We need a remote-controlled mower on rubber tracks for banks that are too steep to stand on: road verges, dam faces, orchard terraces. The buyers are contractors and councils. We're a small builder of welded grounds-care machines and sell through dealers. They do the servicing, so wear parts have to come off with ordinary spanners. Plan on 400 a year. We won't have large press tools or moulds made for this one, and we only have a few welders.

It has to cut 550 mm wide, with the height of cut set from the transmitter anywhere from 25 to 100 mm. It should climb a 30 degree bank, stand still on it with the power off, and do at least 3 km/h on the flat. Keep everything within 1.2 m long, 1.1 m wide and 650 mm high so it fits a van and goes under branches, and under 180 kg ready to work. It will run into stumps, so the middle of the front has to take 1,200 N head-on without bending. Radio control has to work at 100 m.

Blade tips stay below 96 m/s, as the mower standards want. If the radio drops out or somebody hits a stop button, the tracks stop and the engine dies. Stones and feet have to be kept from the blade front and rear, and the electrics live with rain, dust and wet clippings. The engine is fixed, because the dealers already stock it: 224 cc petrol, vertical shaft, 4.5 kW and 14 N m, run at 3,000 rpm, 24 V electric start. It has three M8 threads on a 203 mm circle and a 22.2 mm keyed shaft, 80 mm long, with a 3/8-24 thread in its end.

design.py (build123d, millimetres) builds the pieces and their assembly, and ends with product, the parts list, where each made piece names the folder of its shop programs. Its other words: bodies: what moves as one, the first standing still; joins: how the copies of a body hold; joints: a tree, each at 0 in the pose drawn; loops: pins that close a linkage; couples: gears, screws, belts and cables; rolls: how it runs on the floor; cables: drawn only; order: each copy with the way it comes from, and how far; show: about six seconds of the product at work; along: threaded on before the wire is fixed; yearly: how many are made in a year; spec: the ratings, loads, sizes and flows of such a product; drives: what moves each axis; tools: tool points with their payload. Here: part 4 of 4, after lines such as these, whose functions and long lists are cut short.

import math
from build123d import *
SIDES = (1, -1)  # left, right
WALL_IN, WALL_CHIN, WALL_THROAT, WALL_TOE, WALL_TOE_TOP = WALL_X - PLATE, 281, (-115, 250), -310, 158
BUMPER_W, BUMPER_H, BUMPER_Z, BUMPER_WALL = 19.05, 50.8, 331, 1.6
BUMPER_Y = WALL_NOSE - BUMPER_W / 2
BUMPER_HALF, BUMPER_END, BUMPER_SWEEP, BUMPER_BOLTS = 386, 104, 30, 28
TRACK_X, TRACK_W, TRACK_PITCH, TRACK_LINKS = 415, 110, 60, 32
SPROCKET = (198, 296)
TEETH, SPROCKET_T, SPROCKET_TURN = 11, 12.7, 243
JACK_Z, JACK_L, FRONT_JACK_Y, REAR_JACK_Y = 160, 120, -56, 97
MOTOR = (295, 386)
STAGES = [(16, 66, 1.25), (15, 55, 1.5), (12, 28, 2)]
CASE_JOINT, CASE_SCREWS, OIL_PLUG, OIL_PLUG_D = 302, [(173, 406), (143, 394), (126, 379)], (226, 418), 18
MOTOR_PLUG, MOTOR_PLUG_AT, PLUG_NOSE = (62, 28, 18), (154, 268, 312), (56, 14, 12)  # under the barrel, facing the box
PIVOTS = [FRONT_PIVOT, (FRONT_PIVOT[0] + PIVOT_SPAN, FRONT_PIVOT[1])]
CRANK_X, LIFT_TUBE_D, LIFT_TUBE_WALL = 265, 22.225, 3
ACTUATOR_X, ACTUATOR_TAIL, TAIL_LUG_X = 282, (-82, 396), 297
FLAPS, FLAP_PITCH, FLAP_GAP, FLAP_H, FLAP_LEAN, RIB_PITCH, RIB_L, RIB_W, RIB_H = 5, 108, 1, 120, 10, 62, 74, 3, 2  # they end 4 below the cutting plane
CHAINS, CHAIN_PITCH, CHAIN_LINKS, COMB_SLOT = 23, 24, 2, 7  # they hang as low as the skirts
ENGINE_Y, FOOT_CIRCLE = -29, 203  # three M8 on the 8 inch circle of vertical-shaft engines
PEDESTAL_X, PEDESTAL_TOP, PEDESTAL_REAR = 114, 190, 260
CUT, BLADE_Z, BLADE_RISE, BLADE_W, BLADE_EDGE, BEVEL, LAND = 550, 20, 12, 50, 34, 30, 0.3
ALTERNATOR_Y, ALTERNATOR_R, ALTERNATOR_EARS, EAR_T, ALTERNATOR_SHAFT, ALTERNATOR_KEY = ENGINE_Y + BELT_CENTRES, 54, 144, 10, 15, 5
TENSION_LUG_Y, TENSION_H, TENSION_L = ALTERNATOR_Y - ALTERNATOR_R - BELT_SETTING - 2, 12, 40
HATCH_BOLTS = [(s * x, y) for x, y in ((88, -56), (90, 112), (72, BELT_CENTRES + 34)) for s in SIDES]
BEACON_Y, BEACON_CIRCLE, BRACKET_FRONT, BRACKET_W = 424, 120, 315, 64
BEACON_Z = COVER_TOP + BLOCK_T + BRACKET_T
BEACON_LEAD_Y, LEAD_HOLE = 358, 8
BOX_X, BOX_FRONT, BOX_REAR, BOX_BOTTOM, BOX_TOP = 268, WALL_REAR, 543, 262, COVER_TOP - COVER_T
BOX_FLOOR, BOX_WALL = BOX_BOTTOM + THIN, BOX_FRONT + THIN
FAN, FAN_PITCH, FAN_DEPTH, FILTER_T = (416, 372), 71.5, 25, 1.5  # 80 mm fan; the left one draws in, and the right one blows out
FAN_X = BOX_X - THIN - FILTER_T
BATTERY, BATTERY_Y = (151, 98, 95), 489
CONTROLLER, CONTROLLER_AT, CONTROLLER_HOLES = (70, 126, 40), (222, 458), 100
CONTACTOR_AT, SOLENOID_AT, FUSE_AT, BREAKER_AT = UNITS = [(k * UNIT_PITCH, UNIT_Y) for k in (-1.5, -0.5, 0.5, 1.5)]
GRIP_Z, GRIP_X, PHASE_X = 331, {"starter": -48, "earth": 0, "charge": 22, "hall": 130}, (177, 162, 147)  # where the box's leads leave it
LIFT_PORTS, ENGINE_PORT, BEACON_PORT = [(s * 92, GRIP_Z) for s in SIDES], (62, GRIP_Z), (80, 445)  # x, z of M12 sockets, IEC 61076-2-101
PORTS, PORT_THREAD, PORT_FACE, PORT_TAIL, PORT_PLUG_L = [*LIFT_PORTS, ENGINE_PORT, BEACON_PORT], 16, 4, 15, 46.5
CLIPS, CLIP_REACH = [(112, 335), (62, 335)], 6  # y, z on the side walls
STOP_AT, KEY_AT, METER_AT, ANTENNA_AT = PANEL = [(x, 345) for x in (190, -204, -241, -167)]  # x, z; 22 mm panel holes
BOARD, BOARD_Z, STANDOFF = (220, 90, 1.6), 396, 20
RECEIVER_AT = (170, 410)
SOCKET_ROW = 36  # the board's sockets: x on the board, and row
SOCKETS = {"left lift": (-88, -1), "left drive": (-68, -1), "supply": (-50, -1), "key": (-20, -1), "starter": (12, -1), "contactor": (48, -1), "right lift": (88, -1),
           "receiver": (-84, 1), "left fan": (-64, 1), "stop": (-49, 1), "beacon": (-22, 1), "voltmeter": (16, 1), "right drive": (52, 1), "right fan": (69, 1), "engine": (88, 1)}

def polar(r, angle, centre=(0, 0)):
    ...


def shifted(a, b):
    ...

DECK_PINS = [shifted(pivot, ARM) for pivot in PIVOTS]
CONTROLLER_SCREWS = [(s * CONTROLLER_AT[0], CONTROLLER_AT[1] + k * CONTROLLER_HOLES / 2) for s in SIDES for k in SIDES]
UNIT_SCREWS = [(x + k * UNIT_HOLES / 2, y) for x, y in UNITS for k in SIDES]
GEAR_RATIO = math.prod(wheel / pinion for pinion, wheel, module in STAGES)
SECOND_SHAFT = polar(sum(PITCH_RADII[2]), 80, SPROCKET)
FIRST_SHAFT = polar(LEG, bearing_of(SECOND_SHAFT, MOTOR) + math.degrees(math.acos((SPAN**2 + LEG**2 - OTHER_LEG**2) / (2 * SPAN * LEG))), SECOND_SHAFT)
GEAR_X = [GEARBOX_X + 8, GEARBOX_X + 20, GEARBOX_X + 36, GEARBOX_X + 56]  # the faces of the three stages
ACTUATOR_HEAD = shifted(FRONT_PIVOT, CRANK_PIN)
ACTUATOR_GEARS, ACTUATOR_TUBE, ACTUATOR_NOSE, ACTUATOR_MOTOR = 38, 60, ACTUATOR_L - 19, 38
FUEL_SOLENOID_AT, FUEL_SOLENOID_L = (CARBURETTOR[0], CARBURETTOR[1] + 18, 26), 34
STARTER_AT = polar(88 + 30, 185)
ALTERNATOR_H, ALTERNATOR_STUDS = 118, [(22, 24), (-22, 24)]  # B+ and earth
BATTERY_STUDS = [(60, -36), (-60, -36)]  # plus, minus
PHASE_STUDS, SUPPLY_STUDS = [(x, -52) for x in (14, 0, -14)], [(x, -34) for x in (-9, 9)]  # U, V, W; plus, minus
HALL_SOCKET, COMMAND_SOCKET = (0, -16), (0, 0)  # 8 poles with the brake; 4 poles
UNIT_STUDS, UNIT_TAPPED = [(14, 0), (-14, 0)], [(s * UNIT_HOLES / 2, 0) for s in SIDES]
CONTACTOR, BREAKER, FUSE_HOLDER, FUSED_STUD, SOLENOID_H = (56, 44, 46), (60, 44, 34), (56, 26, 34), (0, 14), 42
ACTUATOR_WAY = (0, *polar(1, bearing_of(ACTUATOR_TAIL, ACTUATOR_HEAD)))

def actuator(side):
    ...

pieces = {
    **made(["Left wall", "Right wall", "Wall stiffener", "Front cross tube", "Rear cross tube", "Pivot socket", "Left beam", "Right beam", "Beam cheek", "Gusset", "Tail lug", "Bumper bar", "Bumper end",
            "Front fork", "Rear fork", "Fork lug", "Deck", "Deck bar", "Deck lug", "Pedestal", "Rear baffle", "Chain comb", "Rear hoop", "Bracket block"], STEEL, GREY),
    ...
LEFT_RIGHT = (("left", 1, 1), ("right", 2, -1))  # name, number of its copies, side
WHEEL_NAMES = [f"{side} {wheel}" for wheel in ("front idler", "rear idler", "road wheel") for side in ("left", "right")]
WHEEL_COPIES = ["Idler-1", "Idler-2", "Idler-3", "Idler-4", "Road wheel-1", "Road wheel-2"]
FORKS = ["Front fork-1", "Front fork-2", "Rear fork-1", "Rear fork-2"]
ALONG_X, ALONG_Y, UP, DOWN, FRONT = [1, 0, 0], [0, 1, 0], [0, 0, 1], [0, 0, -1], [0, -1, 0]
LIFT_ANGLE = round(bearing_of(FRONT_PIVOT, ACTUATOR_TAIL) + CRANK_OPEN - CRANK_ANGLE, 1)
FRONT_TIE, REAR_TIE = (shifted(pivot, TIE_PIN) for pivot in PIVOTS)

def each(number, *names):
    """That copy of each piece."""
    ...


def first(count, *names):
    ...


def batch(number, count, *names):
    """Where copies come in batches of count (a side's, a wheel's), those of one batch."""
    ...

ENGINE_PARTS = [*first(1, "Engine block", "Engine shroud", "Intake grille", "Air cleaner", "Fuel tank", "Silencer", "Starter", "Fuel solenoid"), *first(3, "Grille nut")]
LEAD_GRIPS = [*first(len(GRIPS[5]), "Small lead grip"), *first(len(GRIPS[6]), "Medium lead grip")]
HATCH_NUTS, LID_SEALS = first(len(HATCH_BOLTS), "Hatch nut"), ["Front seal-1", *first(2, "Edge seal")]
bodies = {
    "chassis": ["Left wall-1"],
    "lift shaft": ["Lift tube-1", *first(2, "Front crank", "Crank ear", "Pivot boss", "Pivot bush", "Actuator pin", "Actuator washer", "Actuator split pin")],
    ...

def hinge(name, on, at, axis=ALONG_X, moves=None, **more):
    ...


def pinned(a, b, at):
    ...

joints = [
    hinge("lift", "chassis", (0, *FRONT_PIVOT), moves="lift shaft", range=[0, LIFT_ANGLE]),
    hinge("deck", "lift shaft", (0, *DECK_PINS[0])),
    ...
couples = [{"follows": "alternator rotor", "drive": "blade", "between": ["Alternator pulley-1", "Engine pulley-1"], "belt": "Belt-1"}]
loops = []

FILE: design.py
drives = [{"joint": "lift", "by": ["Actuator case-1", "Actuator rod-1"], "rated": 280, "peak": 280, "speed": 3.3, "brake": True},
          {"joint": "blade", "by": ["Engine block-1", "Crankshaft-1"], "rated": 13, "peak": 14, "speed": 18000}]

joins = [
    *[["Front cross tube-1", wall, "weld"] for wall in first(1, "Left wall", "Right wall")],  # MIG throughout
    *[[piece, "Deck-1", "weld"] for piece in first(1, "Deck bar", "Pedestal", "Rear baffle", "Chain comb")], ["Tension lug-1", "Pedestal-1", "weld"],
    *[[piece, "Box front-1", "weld"] for piece in first(1, "Box tray", "Vent hood")],
    ["Receiver-1", "Box front-1", "glue"], *[[seal, "Lid-1", "glue"] for seal in LID_SEALS],  # foam tape
    *[[lug, strap, "weld"] for lug, strap in zip(first(4, "Fork lug"), FORKS)],
    *[[lug, "Deck-1", "weld"] for lug in first(8, "Deck lug")],
    *[[chain, "Guard rod-2", "linked"] for chain in first(CHAINS, "Chain")],
    *[[f"Guard split pin-{k + 1}", f"Guard rod-{k // 2 + 1}", "stake"] for k in range(4)],
    *[[nut, sheet, "press"] for name, sheet in (("Knob nut", "Box front-1"), ("Cover nut", "Box front-1"), ("Strap nut", "Box tray-1"), ("Lid nut", "Box tray-1"), ("Bracket nut", "Cover-1"))
      for nut in first(2, name)],
    *[[nut, "Deck-1", "press"] for nut in HATCH_NUTS],
    *[[bushing, "Box front-1", "snap"] for bushing in LEAD_GRIPS], ["Beacon grommet-1", "Cover-1", "snap"],
    *[[ring_copy, wheel_copy, "press"] for k, wheel_copy in enumerate(WHEEL_COPIES) for ring_copy in batch(k + 1, 2, "Bearing outer ring")],
    *[[bush, ring_copy, "press"] for bush, ring_copy in zip(first(8, "Idler bush") + first(4, "Road wheel bush"), first(12, "Bearing inner ring"))],
    *[[bush, boss, "press"] for bush, boss in zip(first(4, "Pivot bush"), first(4, "Pivot boss"))],
]

for name, n, side in LEFT_RIGHT:
    wall, beam = f"{name.title()} wall-1", f"{name.title()} beam-1"
    bodies |= {
        f"{name} sprocket": [*each(n, "Sprocket", "Sprocket hub", "Sprocket key", "Output shaft", "Sprocket washer", "Castle nut", "Castle split pin"), *batch(n, 2, "Sprocket rim")],
        f"{name} second shaft": each(n, "Second countershaft"),
        f"{name} first shaft": each(n, "First countershaft"),
        f"{name} rotor": each(n, "Motor rotor"),
        f"{name} rear crank": [f"Rear crank-{n}", *each(n + 2, "Pivot boss", "Pivot bush")],
        f"{name} tie rod": [*each(n, "Tie rod", "Tie washer", "Tie split pin", "Swivel", "Swivel washer", "Swivel split pin"), *batch(n, 2, "Tie nut")],
        f"{name} actuator": each(n, "Actuator case", "Actuator cap"),
        f"{name} actuator rod": each(n, "Actuator rod"),
        f"{name} fan": each(n, "Fan rotor"),
    }
    joints += [
        hinge(f"{name} sprocket", "chassis", (side * TRACK_X, *SPROCKET)),
        *[hinge(f"{name} {shaft}", "chassis", (side * GEAR_X[1], *at)) for shaft, at in (("second shaft", SECOND_SHAFT), ("first shaft", FIRST_SHAFT), ("rotor", MOTOR))],
        hinge(f"{name} rear crank", "chassis", (side * CRANK_X, *PIVOTS[1])),
        hinge(f"{name} tie rod", "lift shaft", (side * CRANK_X, *FRONT_TIE)),
        hinge(f"{name} actuator", "chassis", (side * ACTUATOR_X, *ACTUATOR_TAIL)),
        {"name": f"{name} actuator rod", "type": "slide", "on": f"{name} actuator", "moves": f"{name} actuator rod", "at": [side * ACTUATOR_X, *ACTUATOR_HEAD], "axis": list(ACTUATOR_WAY)},
        hinge(f"{name} fan", "chassis", (side * (BOX_X - 15), *FAN)),
    ]
    loops += [pinned(f"{name} rear crank", "deck", (side * CRANK_X, *DECK_PINS[1])), pinned(f"{name} tie rod", f"{name} rear crank", (side * CRANK_X, *REAR_TIE)),
              pinned(f"{name} actuator rod", "lift shaft", (side * ACTUATOR_X, *ACTUATOR_HEAD))]
    train = list(zip(("rotor", "first shaft", "second shaft", "sprocket"), each(n, "Motor rotor", "First countershaft", "Second countershaft", "Output shaft")))
    couples += [{"follows": f"{name} {fast[0]}", "drive": f"{name} {slow[0]}", "ratio": -wheel / pinion, "between": [fast[1], slow[1]], "unit": True}
                for fast, slow, (pinion, wheel, module) in zip(train, train[1:], STAGES)][::-1]
    couples += [{"follows": WHEEL_NAMES[k], "drive": f"{name} sprocket", "between": [WHEEL_COPIES[k], f"Sprocket-{n}"], "belt": f"Track-{n}"} for k in range(n - 1, 6, 2)]
    drives += [{"joint": f"{name} sprocket", "by": each(n, "Motor stator", "Motor rotor"), "rated": 61, "peak": 140, "speed": round(18000 / GEAR_RATIO), "brake": True},
               {"joint": f"{name} fan", "by": each(n, "Fan frame", "Fan rotor"), "rated": 0.004, "peak": 0.006, "speed": 18000}]
    joins += [
        *[[piece, wall, "weld"] for piece in (beam, *each(n, "Tail lug", "Pivot socket", "Gusset", "Wall stiffener", "Nut plate"), *each(n + 2, "Pivot socket", "Gusset"))],
        *[[piece, "Rear cross tube-1", "weld"] for piece in each(n, "Wall stiffener", "Box stay")], [f"Foot nut-{n}", wall, "press"],
        *[[piece, beam, "weld"] for piece in (*each(n, "Beam cheek", "Gusset"), f"Gusset-{n + 2}")],
        *[[piece, f"Front crank-{n}", "weld"] for piece in ("Lift tube-1", *each(n, "Crank ear", "Pivot boss"))],
        *[[piece, f"Sprocket-{n}", "weld"] for piece in (f"Sprocket hub-{n}", *batch(n, 2, "Sprocket rim"))],
        *[[f"Box side-{n}", piece, "weld"] for piece in first(1, "Box front", "Box tray", "Rear hoop")],
        [f"Hoop plug-{n}", "Rear hoop-1", "press"], [*each(n, "Motor plug", "Motor socket"), "snap"],
        *[[clip, wall, "glue"] for clip in batch(n, len(CLIPS), "Cable clip")],
        [f"Pivot boss-{n + 2}", f"Rear crank-{n}", "weld"], [f"Bumper end-{n}", "Bumper bar-1", "weld"], [*each(n, "Bumper plug", "Bumper end"), "press"],
        [f"Wing pad-{n}", "Cover-1", "weld"],  # spot welds
        [*each(n, "Tie split pin", "Tie rod"), "stake"],  # opened legs
    ]


# Order of assembly


def put(copies, way=None, travel=60):
    step = {"put": [copies] if isinstance(copies, str) else copies}
    return step | ({"from": list(way), "travel": travel} if way else {})


def led(copies, *path):
    """Put in along several straight moves, given from its place outward."""
    return put(copies) | {"path": [list(move) for move in path]}


def split_pins(copies, turn=0):
    return put(copies, (0, *polar(1, turn)), 36)


def group(name, steps, *placing):
    return [{"group": name, "steps": steps}, (led if len(placing) > 1 and not isinstance(placing[1], int) else put)(f"@{name}", *placing)]


def frame_steps(name, n, side):
    out, inside = (side, 0, 0), (-side, 0, 0)
    return [put([f"Pivot socket-{k}" for k in (n, n + 2)], inside), put(f"Tail lug-{n}", UP), put(f"{name.title()} beam-1", out, 100), put(f"Beam cheek-{n}", DOWN, 100),
            put([f"Gusset-{k}" for k in (n, n + 2)], out, 160), put(f"Box stay-{n}", UP)]


def wheel_steps(k):
    n, out, inside = k + 1, (SIDES[k % 2], 0, 0), (-SIDES[k % 2], 0, 0)
    bushes = batch(n, 2, "Idler bush") if k < 4 else batch(n - 4, 2, "Road wheel bush")
    steps = [put(WHEEL_COPIES[k]), put(each(2 * n - 1, "Bearing outer ring", "Bearing inner ring"), out), put(f"Bearing spacer-{n}", inside),
             put(each(2 * n, "Bearing outer ring", "Bearing inner ring"), inside), put(bushes[0], out), put(bushes[1], inside)]
    jack = []
    if k < 4:
        back = ALONG_Y if k < 2 else FRONT
        steps += group(f"fork {n}", [put(FORKS[k]), put(f"Fork lug-{n}", back)], back, 120)
        jack = [put([f"Jack lock nut-{n}", f"Jack nut-{2 * n - 1}"], UP, 40), put(f"Jack screw-{n}", back, JACK_L + 2),
                led(f"Jack nut-{2 * n}", [-(18 if k < 2 else 12.5) * v for v in back], (0, 0, 60))]
    return [*group(WHEEL_NAMES[k], steps, DOWN, 160), put(f"Axle shim-{n}", DOWN, 100), put(f"Axle bolt-{n}", out, 140), led(f"Axle nut-{n}", [37 * v for v in inside], (0, 0, -80)), *jack]


def drive_steps(name, n, side):
    out, key_way = (side, 0, 0), (0, *polar(1, SPROCKET_TURN))
    gearmotor = [f"{name.title()} gearbox-1", *each(n, "Motor housing", "Motor stator", "Motor rotor", "Motor brake", "Motor cap", "First countershaft", "Second countershaft",
                                                   "Output shaft", "Output seal", "Motor socket", "Oil plug"), *batch(n, 2, "Output bearing"), *batch(n, len(CASE_SCREWS), "Case screw")]
    rims = batch(n, 2, "Sprocket rim")
    return [led(gearmotor, (-side * 185, 0, 0), (0, 0, 250)), put(batch(n, 4, "Gearbox washer"), out), put(batch(n, 4, "Gearbox bolt"), out), put(f"Sprocket key-{n}", key_way, 20),
            *group(f"{name} sprocket", [put(f"Sprocket hub-{n}"), put(f"Sprocket-{n}", out), put(rims[0], out), put(rims[1], (-side, 0, 0))], out, 100),
            put(f"Sprocket washer-{n}", out), put(f"Castle nut-{n}", out), split_pins(f"Castle split pin-{n}", SPROCKET_TURN)]


def crank_steps(n, side):
    return [put(f"Pivot boss-{n}", (side, 0, 0)), put(f"Pivot bush-{n}", (side, 0, 0))]


def pin_steps(numbers, side, name, travel, turn):
    pins, washers, splits = ([f"{name} {piece}-{k}" for k in numbers] for piece in ("pin", "washer", "split pin"))
    return [put(pins, (side, 0, 0), travel), put(washers, (-side, 0, 0), 20), split_pins(splits, turn)]


def linkage_steps(name, n, side):
    out, inside, nuts = (side, 0, 0), (-side, 0, 0), batch(n, 2, "Tie nut")
    rod = [put(f"Tie rod-{n}"), put(nuts[0], ALONG_Y), put(f"Swivel-{n}", ALONG_Y), put(nuts[1], ALONG_Y)]
    return [*group(f"{name} tie rod", rod, out), *group(f"{name} rear crank", [put(f"Rear crank-{n}"), *crank_steps(n + 2, side)], inside),
            put(each(n, "Tie washer", "Swivel washer"), inside, 20), split_pins(f"Tie split pin-{n}", 90), split_pins(f"Swivel split pin-{n}")]


def actuator_steps(name, n, side):
    out, inside = (side, 0, 0), (-side, 0, 0)
    return [*group(f"{name} actuator", [put(each(n, "Actuator case", "Actuator cap", "Actuator rod")), put(f"Tail sleeve-{n}", out, 30)], UP, 80),
            put(f"Tail bolt-{n}", out), put(f"Tail washer-{n}", inside, 20), put(f"Tail nut-{n}", inside, 20), *pin_steps([n], side, "Actuator", 55, 60)]


def into_box(copies, *first_moves):
    """Comes down behind the front wall's flange."""
    return led(copies, *first_moves, (0, 60, 0), (0, 0, 220))


# Belt and tracks are endless, and are worked over their wheels with the settings slack, the belt from below through the deck's opening
deck_steps = [
    put("Deck-1"), put("Deck bar-1", FRONT), put(HATCH_NUTS, UP), put(first(8, "Deck lug"), UP), put("Pedestal-1", UP), put("Tension lug-1", UP), put(first(1, "Rear baffle", "Chain comb"), DOWN, 150),
    put("Tension nut-1", UP), put("Tension screw-1", FRONT, TENSION_L + 2),
    *group("engine", [put([*ENGINE_PARTS, "Crankshaft-1"]), put("Crankshaft key-1", ALONG_X, 20), put("Engine pulley-1", DOWN, 90)], UP, 100),
    put(first(3, "Engine washer"), DOWN, 200), put(first(3, "Engine bolt"), DOWN, 200),
    *group("alternator", [put(first(1, "Alternator", "Alternator rotor")), put("Alternator key-1", ALONG_X, 20)], UP, 220),
    put(first(2, "Alternator bolt"), DOWN, 200), put(first(2, "Alternator washer"), UP, 130), put(first(2, "Alternator nut"), UP, 130),
    *[put(copy, DOWN, 180) for copy in first(1, "Alternator pulley", "Pulley washer", "Pulley nut")], put("Belt-1") | {"in_place": "wound"},
    *[put(copies, DOWN, 150) for copies in ("Hatch-1", first(len(HATCH_BOLTS), "Hatch bolt"), "Blade hub-1", "Blade-1", "Blade washer-1", "Blade bolt-1", first(2, "Drive bolt"),
                                           first(FLAPS, "Flap"), first(2, "Flap spacer"), first(CHAINS, "Chain"))],
    put(first(2, "Guard rod"), ALONG_X, 620),
    *[put([f"Guard washer-{k}" for k in (n, n + 2)], (side, 0, 0), 20) for name, n, side in LEFT_RIGHT], split_pins(first(4, "Guard split pin")),
]

# The box is wired and tried on the bench: each grip is closed round one of its leads, and these end outside in the motors' plugs or in lugs for the deck's studs.
box_steps = [
    put("Box front-1"), put("Vent hood-1", ALONG_Y), put("Box tray-1", ALONG_Y), *[put(f"Box side-{n}", (side, 0, 0)) for name, n, side in LEFT_RIGHT],
    put("Rear hoop-1", ALONG_Y), put(first(2, "Hoop plug"), FRONT, 20),
    into_box(first(2, "Knob nut", "Cover nut"), (0, 0, -10)), put(first(2, "Strap nut"), DOWN, 20), led(first(2, "Lid nut"), (0, -20, 0), (0, 0, 120)), put(LEAD_GRIPS, FRONT, 20),
    put([*first(2, "Lift socket"), *first(1, "Engine socket", "Beacon socket")], FRONT, 20), into_box(first(len(PORTS), "Socket nut")),
    into_box(first(8, "Standoff")), put(batch(1, 8, "Board screw"), FRONT, 20), into_box("Control board-1"), into_box(batch(2, 8, "Board screw")), into_box("Receiver-1"),
    led(first(2, "Motor controller"), (0, 0, 138), (0, 200, 0)), into_box(first(1, "Contactor", "Starter solenoid", "Charge fuse", "Breaker")),
    put(first(len(CONTROLLER_SCREWS + UNIT_SCREWS), "Floor screw"), DOWN, 20),
    *[step for name, n, side in LEFT_RIGHT
      for step in (into_box(f"Fan filter-{n}", (-side * 10, 0, 0)), into_box(each(n, "Fan frame", "Fan rotor"), (-side * 10, 0, 0)),
                   put(batch(n, 4, "Fan screw"), (side, 0, 0)), into_box(batch(n, 4, "Fan nut"), (-side * 12, 0, 0)))],
    put(first(1, "Stop button body", "Stop button head"), ALONG_Y), put(first(1, "Key switch", "Key"), ALONG_Y), put(first(1, "Voltmeter", "Antenna"), ALONG_Y), led(first(len(PANEL), "Panel nut"), (0, -48, 0), (0, 0, 150)),
]

order = [
    put("Left wall-1"), put("Foot nut-1", DOWN, 20), put("Nut plate-1", ALONG_Y, 20), put("Wall stiffener-1", (-1, 0, 0)), put(first(1, "Front cross tube", "Rear cross tube"), (-1, 0, 0)),
    *group("right wall", [put("Right wall-1"), put("Foot nut-2", DOWN, 20), put("Nut plate-2", ALONG_Y, 20), put("Wall stiffener-2", ALONG_X)], (-1, 0, 0)),
    *[step for side in LEFT_RIGHT for step in frame_steps(*side)],
    *[step for k in range(6) for step in wheel_steps(k)],
    put(first(4, "Box sleeve"), ALONG_Y, 30), *group("box", box_steps, ALONG_Y, 100), led(first(4, "Box bolt"), (0, -50, 0), (0, 0, 250)), *[into_box(first(4, piece), (0, 14, 0), (0, 0, 45)) for piece in ("Box washer", "Box nut")],
    into_box(first(2, "Stay screw")),
    *[step for side in LEFT_RIGHT for step in drive_steps(*side)],
    *group("linkage", [put("Lift tube-1"), *[put(f"{piece}-{n}", (side, 0, 0)) for piece in ("Front crank", "Crank ear", "Pivot boss", "Pivot bush") for name, n, side in LEFT_RIGHT],
                       *[step for side in LEFT_RIGHT for step in linkage_steps(*side)]], UP, 260),
    *[step for name, n, side in LEFT_RIGHT for step in pin_steps([n, n + 2], side, "Pivot", 80, 60)],
    *group("deck", deck_steps, DOWN, 450),
    *[step for name, n, side in LEFT_RIGHT for step in (*pin_steps([n, n + 2], side, "Deck", 30, 20), *actuator_steps(name, n, side), led(batch(n, len(CLIPS), "Cable clip"), (-side * 34, 0, 0), (0, 0, 200)))],
    put(first(2, "Track")) | {"in_place": "wound"},
    led(first(2, "Motor plug"), (0, 16, 0), (0, 0, -75), (0, 380, 0)), put([*first(2, "Lift plug"), *first(1, "Engine plug", "Beacon plug")], FRONT, 20),
    *[put(battery, UP, 220) for battery in first(2, "Battery")], put("Battery strap-1", UP, 220), put(first(2, "Strap screw"), UP, 220),
    *group("lid", [put("Lid-1"), *[put(seal, DOWN) for seal in LID_SEALS]], UP, 120), put(first(2, "Star knob"), UP), put(first(2, "Lid screw"), ALONG_Y),
    *group("cover", [put("Cover-1"), put(first(2, "Wing pad"), UP), put(first(2, "Bracket nut"), DOWN)], UP, 120), put(first(2, "Cover screw", "Foot bolt"), UP, 30),
    put("Beacon grommet-1", UP, 20), put("Bracket block-1", UP), put("Beacon bracket-1", UP), put(first(2, "Bracket screw"), UP), put(first(1, "Beacon base", "Beacon lens"), UP), put(first(3, "Beacon screw"), UP, 120),
    *group("bumper", [put("Bumper bar-1"), *[put(f"{piece}-{n}", (side * math.cos(math.radians(BUMPER_SWEEP)), math.sin(math.radians(BUMPER_SWEEP)), 0))
                                              for piece in ("Bumper end", "Bumper plug") for name, n, side in LEFT_RIGHT], put(first(4, "Bumper sleeve"), ALONG_Y, 30)], FRONT, 100),
    put(first(4, "Bumper washer"), FRONT), put(first(4, "Bumper spring washer"), FRONT), put(first(4, "Bumper bolt"), FRONT),
]


# Wiring


def cable(d, colour, *corners):
    """Runs through its corners, rounded to a little over three diameters; a corner is on the chassis unless it names its body."""
    points, on = [Vector(*c[:3]) for c in corners], [(*c, "chassis")[3] for c in corners]
    ways = [(b - a).normalized() for a, b in zip(points, points[1:])]
    through = [(on[0], points[0], ways[0])]
    for body, point, come, go in zip(on[1:], points[1:], ways, ways[1:]):
        back = 3.3 * d * math.tan(math.radians(come.get_angle(go) / 2))
        through += [(body, point - come * back, come), (body, point + go * back, go)]
    through.append((on[-1], points[-1], ways[-1]))
    return {"d": d, "finish": f"{colour} rubber", "through": [[body, [round(v, 1) for v in point], [round(v, 3) for v in way]] for body, point, way in through]}


def stud(at, offset, height):
    return (*shifted(at, offset), BOX_FLOOR + height + 10)


def over(point, z):
    """Corners of a lead that drops onto a stud from height z."""
    return (*point[:2], z, *point[3:]), point


def socket(name, reach):
    """Corners of a lead that leaves a socket of the board, rearward to y = reach."""
    x, z = -SOCKETS[name][0], BOARD_Z + SOCKETS[name][1] * SOCKET_ROW
    return (x, BOX_WALL + STANDOFF + BOARD[2], z), (x, reach, z)


def arch(d, colour, a, b, z):
    return cable(d, colour, *over(a, z)[::-1], *over(b, z))


(PLUS, LINK_LOW), (LINK_HIGH, MINUS) = ([stud((s * BATTERY[0] / 2, BATTERY_Y), p, BATTERY[2]) for p in BATTERY_STUDS] for s in SIDES)
BREAKER_OUT, BREAKER_IN = (stud(BREAKER_AT, p, BREAKER[2]) for p in UNIT_STUDS)
FUSE_IN, FUSE_OUT = (stud(FUSE_AT, p, FUSE_HOLDER[2]) for p in UNIT_STUDS)
CONTACTOR_IN, CONTACTOR_OUT = (stud(CONTACTOR_AT, p, CONTACTOR[2]) for p in UNIT_STUDS)
SOLENOID_IN, SOLENOID_OUT = (stud(SOLENOID_AT, p, SOLENOID_H) for p in UNIT_STUDS)
CHARGE, EARTH = ((x, ALTERNATOR_Y + y, PEDESTAL_TOP + ALTERNATOR_H + 10, "deck") for x, y in ALTERNATOR_STUDS)
FUSED_TAP = stud(BREAKER_AT, FUSED_STUD, BREAKER[2])


def to_deck(x, y, deck_x):
    """From y in the box, through its grip, to the alternator's top, where the deck's leads are tied together."""
    # The free span lies square to the deck's travel; it asks 20 more when raised, and is cut 30 longer than it is drawn
    return (x, y, GRIP_Z), (x, BOX_FRONT - 28, GRIP_Z), (deck_x, ALTERNATOR_Y + ALTERNATOR_R + 8, GRIP_Z - 3, "deck")


def port_inside(at, reach):
    """Corners of a lead that comes from y = reach to the back of a socket in the box's wall."""
    return (at[0], reach, at[1]), (at[0], BOX_FRONT + PORT_TAIL, at[1])


def port_outside(at, reach):
    """Corners of a lead that leaves that socket's plug, forward to y = reach."""
    return (at[0], BOX_FRONT - PORT_FACE - PORT_PLUG_L, at[1]), (at[0], reach, at[1])


def from_motor(x, reach):
    """From the motor's plug, over the cross tube and through a grip, to y = reach in the box."""
    y, z = MOTOR_PLUG_AT[1] + MOTOR_PLUG[1], MOTOR_PLUG_AT[2]
    return (x, y, z), (x, y + 22, z), (x, BOX_FRONT - 21, GRIP_Z), (x, reach, GRIP_Z)


def on_engine(x, y, z):
    return x, ENGINE_Y + y, PEDESTAL_TOP + z, "deck"


def panel_device(at, depth):
    return (at[0], BOX_REAR - depth - 30, at[1]), (at[0], BOX_REAR - depth, at[1])


# Battery rail, 24 V: two batteries in series. The alternator (28 V, 54 A) joins it through its own 70 A fuse, ahead of the breaker, so a trip leaves it on the batteries.
# Load rail, 24 V, behind the 80 A breaker, 10 mm2: the contactor, and the starter's solenoid (40 A while cranking, from both batteries, and back through the earth lead).
# Drive rail, 24 V, 2 x 30 A (70 A peak each): contactor, 10 mm2 to each controller. To each motor's plug go three phases of 6 mm2, and one lead with 5 cores for its Hall sensors and 2 for its brake.
# Control rail, 24 V, 10 A: the 15 A tap on the breaker's battery side, board fuse, key switch, surge clamp; feeds the lift relays (2 x 3 A), the coils, beacon, fans, voltmeter and the 5 V converter.
# 5 V, 0.5 A: processor, receiver, and speed and direction to each controller.
# The stop button's first contact lies in the feed of all relays and coils, so it cuts tracks and lift, sets the brakes, earths the ignition and shuts the fuel; the processor reads its second.
# The fuel solenoid is fed with the contactor's coil, through the same plugs as the ignition: with a plug off or a lead parted, the engine can't run.
cables = [
    cable(6, "red", *over(PLUS, 392)[::-1], (BREAKER_IN[0], 432, 392), (BREAKER_IN[0], 432, 330), BREAKER_IN),
    cable(6, "black", LINK_LOW, LINK_HIGH),
    cable(6, "red", BREAKER_IN, FUSE_IN),
    cable(6, "red", FUSE_OUT, *to_deck(GRIP_X["charge"], 396, CHARGE[0]), CHARGE),
    arch(6, "red", BREAKER_OUT, SOLENOID_IN, 343),
    arch(6, "red", SOLENOID_IN, CONTACTOR_IN, 343),
    cable(6, "red", SOLENOID_OUT, *to_deck(GRIP_X["starter"], 394, -66), on_engine(-76, 215, 100), on_engine(STARTER_AT[0], 110, 50), on_engine(STARTER_AT[0], STARTER_AT[1] + 42, 50)),
    cable(6, "black", *over(MINUS, 392)[::-1], (GRIP_X["earth"], 430, 385), *to_deck(GRIP_X["earth"], 426, EARTH[0]), EARTH),
    cable(6, "black", EARTH, on_engine(-66, 225, 128), on_engine(-62, 175, 70), on_engine(*polar(88, 125), 60)),
    cable(4, "black", *socket("engine", 420), (ENGINE_PORT[0], 428, 400), *port_inside(ENGINE_PORT, 428)),
    cable(5, "black", *port_outside(ENGINE_PORT, 300), on_engine(76, 250, 138), on_engine(80, 215, 100), on_engine(80, 150, 60), on_engine(*polar(88, 55), 60)),
    cable(3, "black", on_engine(*polar(88, 55), 60), on_engine(FUEL_SOLENOID_AT[0], 80, 60), on_engine(FUEL_SOLENOID_AT[0], -80, FUEL_SOLENOID_AT[2]),
          on_engine(FUEL_SOLENOID_AT[0], FUEL_SOLENOID_AT[1] + FUEL_SOLENOID_L, FUEL_SOLENOID_AT[2])),
    cable(3, "red", *socket("supply", 418), *over(FUSED_TAP, 340)),
    cable(3, "black", *socket("supply", 434), (-20, 436, 378), *over(MINUS, 385)),
    cable(4, "black", *socket("starter", 432), (SOLENOID_AT[0], 432, 330), (SOLENOID_AT[0], SOLENOID_AT[1] + 15, BOX_FLOOR + SOLENOID_H)),
    cable(4, "black", *socket("contactor", 422), (CONTACTOR_AT[0] + 14, 432, 335), (CONTACTOR_AT[0], CONTACTOR_AT[1] + 16, BOX_FLOOR + CONTACTOR[2])),
    cable(4, "grey", *socket("receiver", 420), (RECEIVER_AT[0] - 14, 420, RECEIVER_AT[1]), (RECEIVER_AT[0] - 14, BOX_WALL + 11, RECEIVER_AT[1])),
    cable(2, "black", (RECEIVER_AT[0] + 14, BOX_WALL + 15, RECEIVER_AT[1]), *[(x, 470, RECEIVER_AT[1]) for x in (RECEIVER_AT[0] + 14, ANTENNA_AT[0])], *panel_device(ANTENNA_AT, 13)),
    cable(4, "black", *socket("stop", 440), (STOP_AT[0], 440, 385), *panel_device(STOP_AT, 47)),
    cable(4, "black", *socket("key", 422), (-20, 432, 400), (KEY_AT[0], 440, 385), *panel_device(KEY_AT, 45)),
    cable(3, "black", *socket("voltmeter", 446), (-200, 462, 395), *panel_device(METER_AT, 42)),
    cable(3, "black", *socket("beacon", 428), *port_inside(BEACON_PORT, 428)),
    cable(3, "black", *port_outside(BEACON_PORT, 300), (0, 300, BEACON_PORT[1]), (0, BEACON_LEAD_Y, BEACON_PORT[1]), *[(0, y, BEACON_Z + 7) for y in (BEACON_LEAD_Y, BEACON_Y - 53)]),
]
for name, n, side in LEFT_RIGHT:
    at, lift_port, clip_x = (side * CONTROLLER_AT[0], CONTROLLER_AT[1]), LIFT_PORTS[n - 1], side * (WALL_IN - CLIP_REACH)
    *phases, positive, negative = (stud(at, p, CONTROLLER[2]) for p in (*[(side * x, y) for x, y in PHASE_STUDS], *SUPPLY_STUDS))
    hall, command = ((*shifted(at, p), BOX_FLOOR + CONTROLLER[2]) for p in (HALL_SOCKET, COMMAND_SOCKET))
    gland, behind_gland = ((*(actuator(side) * Pos(ACTUATOR_MOTOR, 0, ACTUATOR_GEARS - z)).position, f"{name} actuator") for z in (8, 50))
    cables += [
        cable(6, "red", *over(CONTACTOR_OUT, 350)[::-1], (side * 160, 426, 350), *over(positive, 350)),
        arch(6, "black", MINUS, negative, 402),
        *[cable(5, colour, *from_motor(side * x, 392 + 7 * k), *over(phase, GRIP_Z + 7 * (2 - k))) for k, (colour, x, phase) in enumerate(zip(("yellow", "green", "blue"), PHASE_X, phases))],
        cable(6, "black", *from_motor(side * GRIP_X["hall"], 420), *over(hall, GRIP_Z + 2)),
        cable(4, "grey", *socket(f"{name} drive", 428), (side * 170, 434, 372), *over(command, 372)),
        cable(3, "black", *socket(f"{name} fan", 415), (side * 215, 415, 425), (side * (FAN_X - FAN_DEPTH), FAN[0], FAN[1] + 39)),
        cable(4, "black", *socket(f"{name} lift", 424), *port_inside(lift_port, 424)),
        cable(5, "black", *port_outside(lift_port, 225), (side * 225, 150, 322), (clip_x, 135, CLIPS[0][1]), (clip_x, 30, CLIPS[1][1]), (gland[0], 20, 345), behind_gland, gland),
    ]

product = {
    "name": "Remote-controlled tracked slope mower",
    "yearly": 400,
    "pieces": pieces,
    "bodies": bodies,
    "joins": joins,
    "joints": joints,
    "loops": loops,
    "couples": couples,
    "drives": drives,
    "tools": [{"on": "Blade-1", "at": [0, ENGINE_Y, BLADE_Z], "payload_kg": 0}],
    "rolls": {"along": FRONT, "wheels": [[WHEEL_NAMES[k], WHEEL_COPIES[k]] for k in (0, 1)], "driven_by": WHEEL_NAMES[0]},
    "cables": cables,
    "order": order,
    "show": [
        {"light": True, "move": {"lift": LIFT_ANGLE}, "seconds": 1.5},
        {"move": {"lift": 15, "blade": 720}, "seconds": 1},
        {"move": {"left sprocket": 540, "right sprocket": 540, "blade": 4320, "left fan": 2160, "right fan": 2160}, "seconds": 2.5, "steady": True},
        {"move": {"left sprocket": 0, "right sprocket": 0, "blade": 7200, "left fan": 4320, "right fan": 4320, "lift": 0}, "seconds": 2, "steady": True},
    ],
    "spec": {
        "grams": 165000,
        "volts": 24,
        "loads": [{"on": "Bumper bar-1", "newtons": 1200, "way": ALONG_Y, "at": [0, BUMPER_Y - BUMPER_W / 2, BUMPER_Z]}],  # it pushes until its tracks slip
    },
}
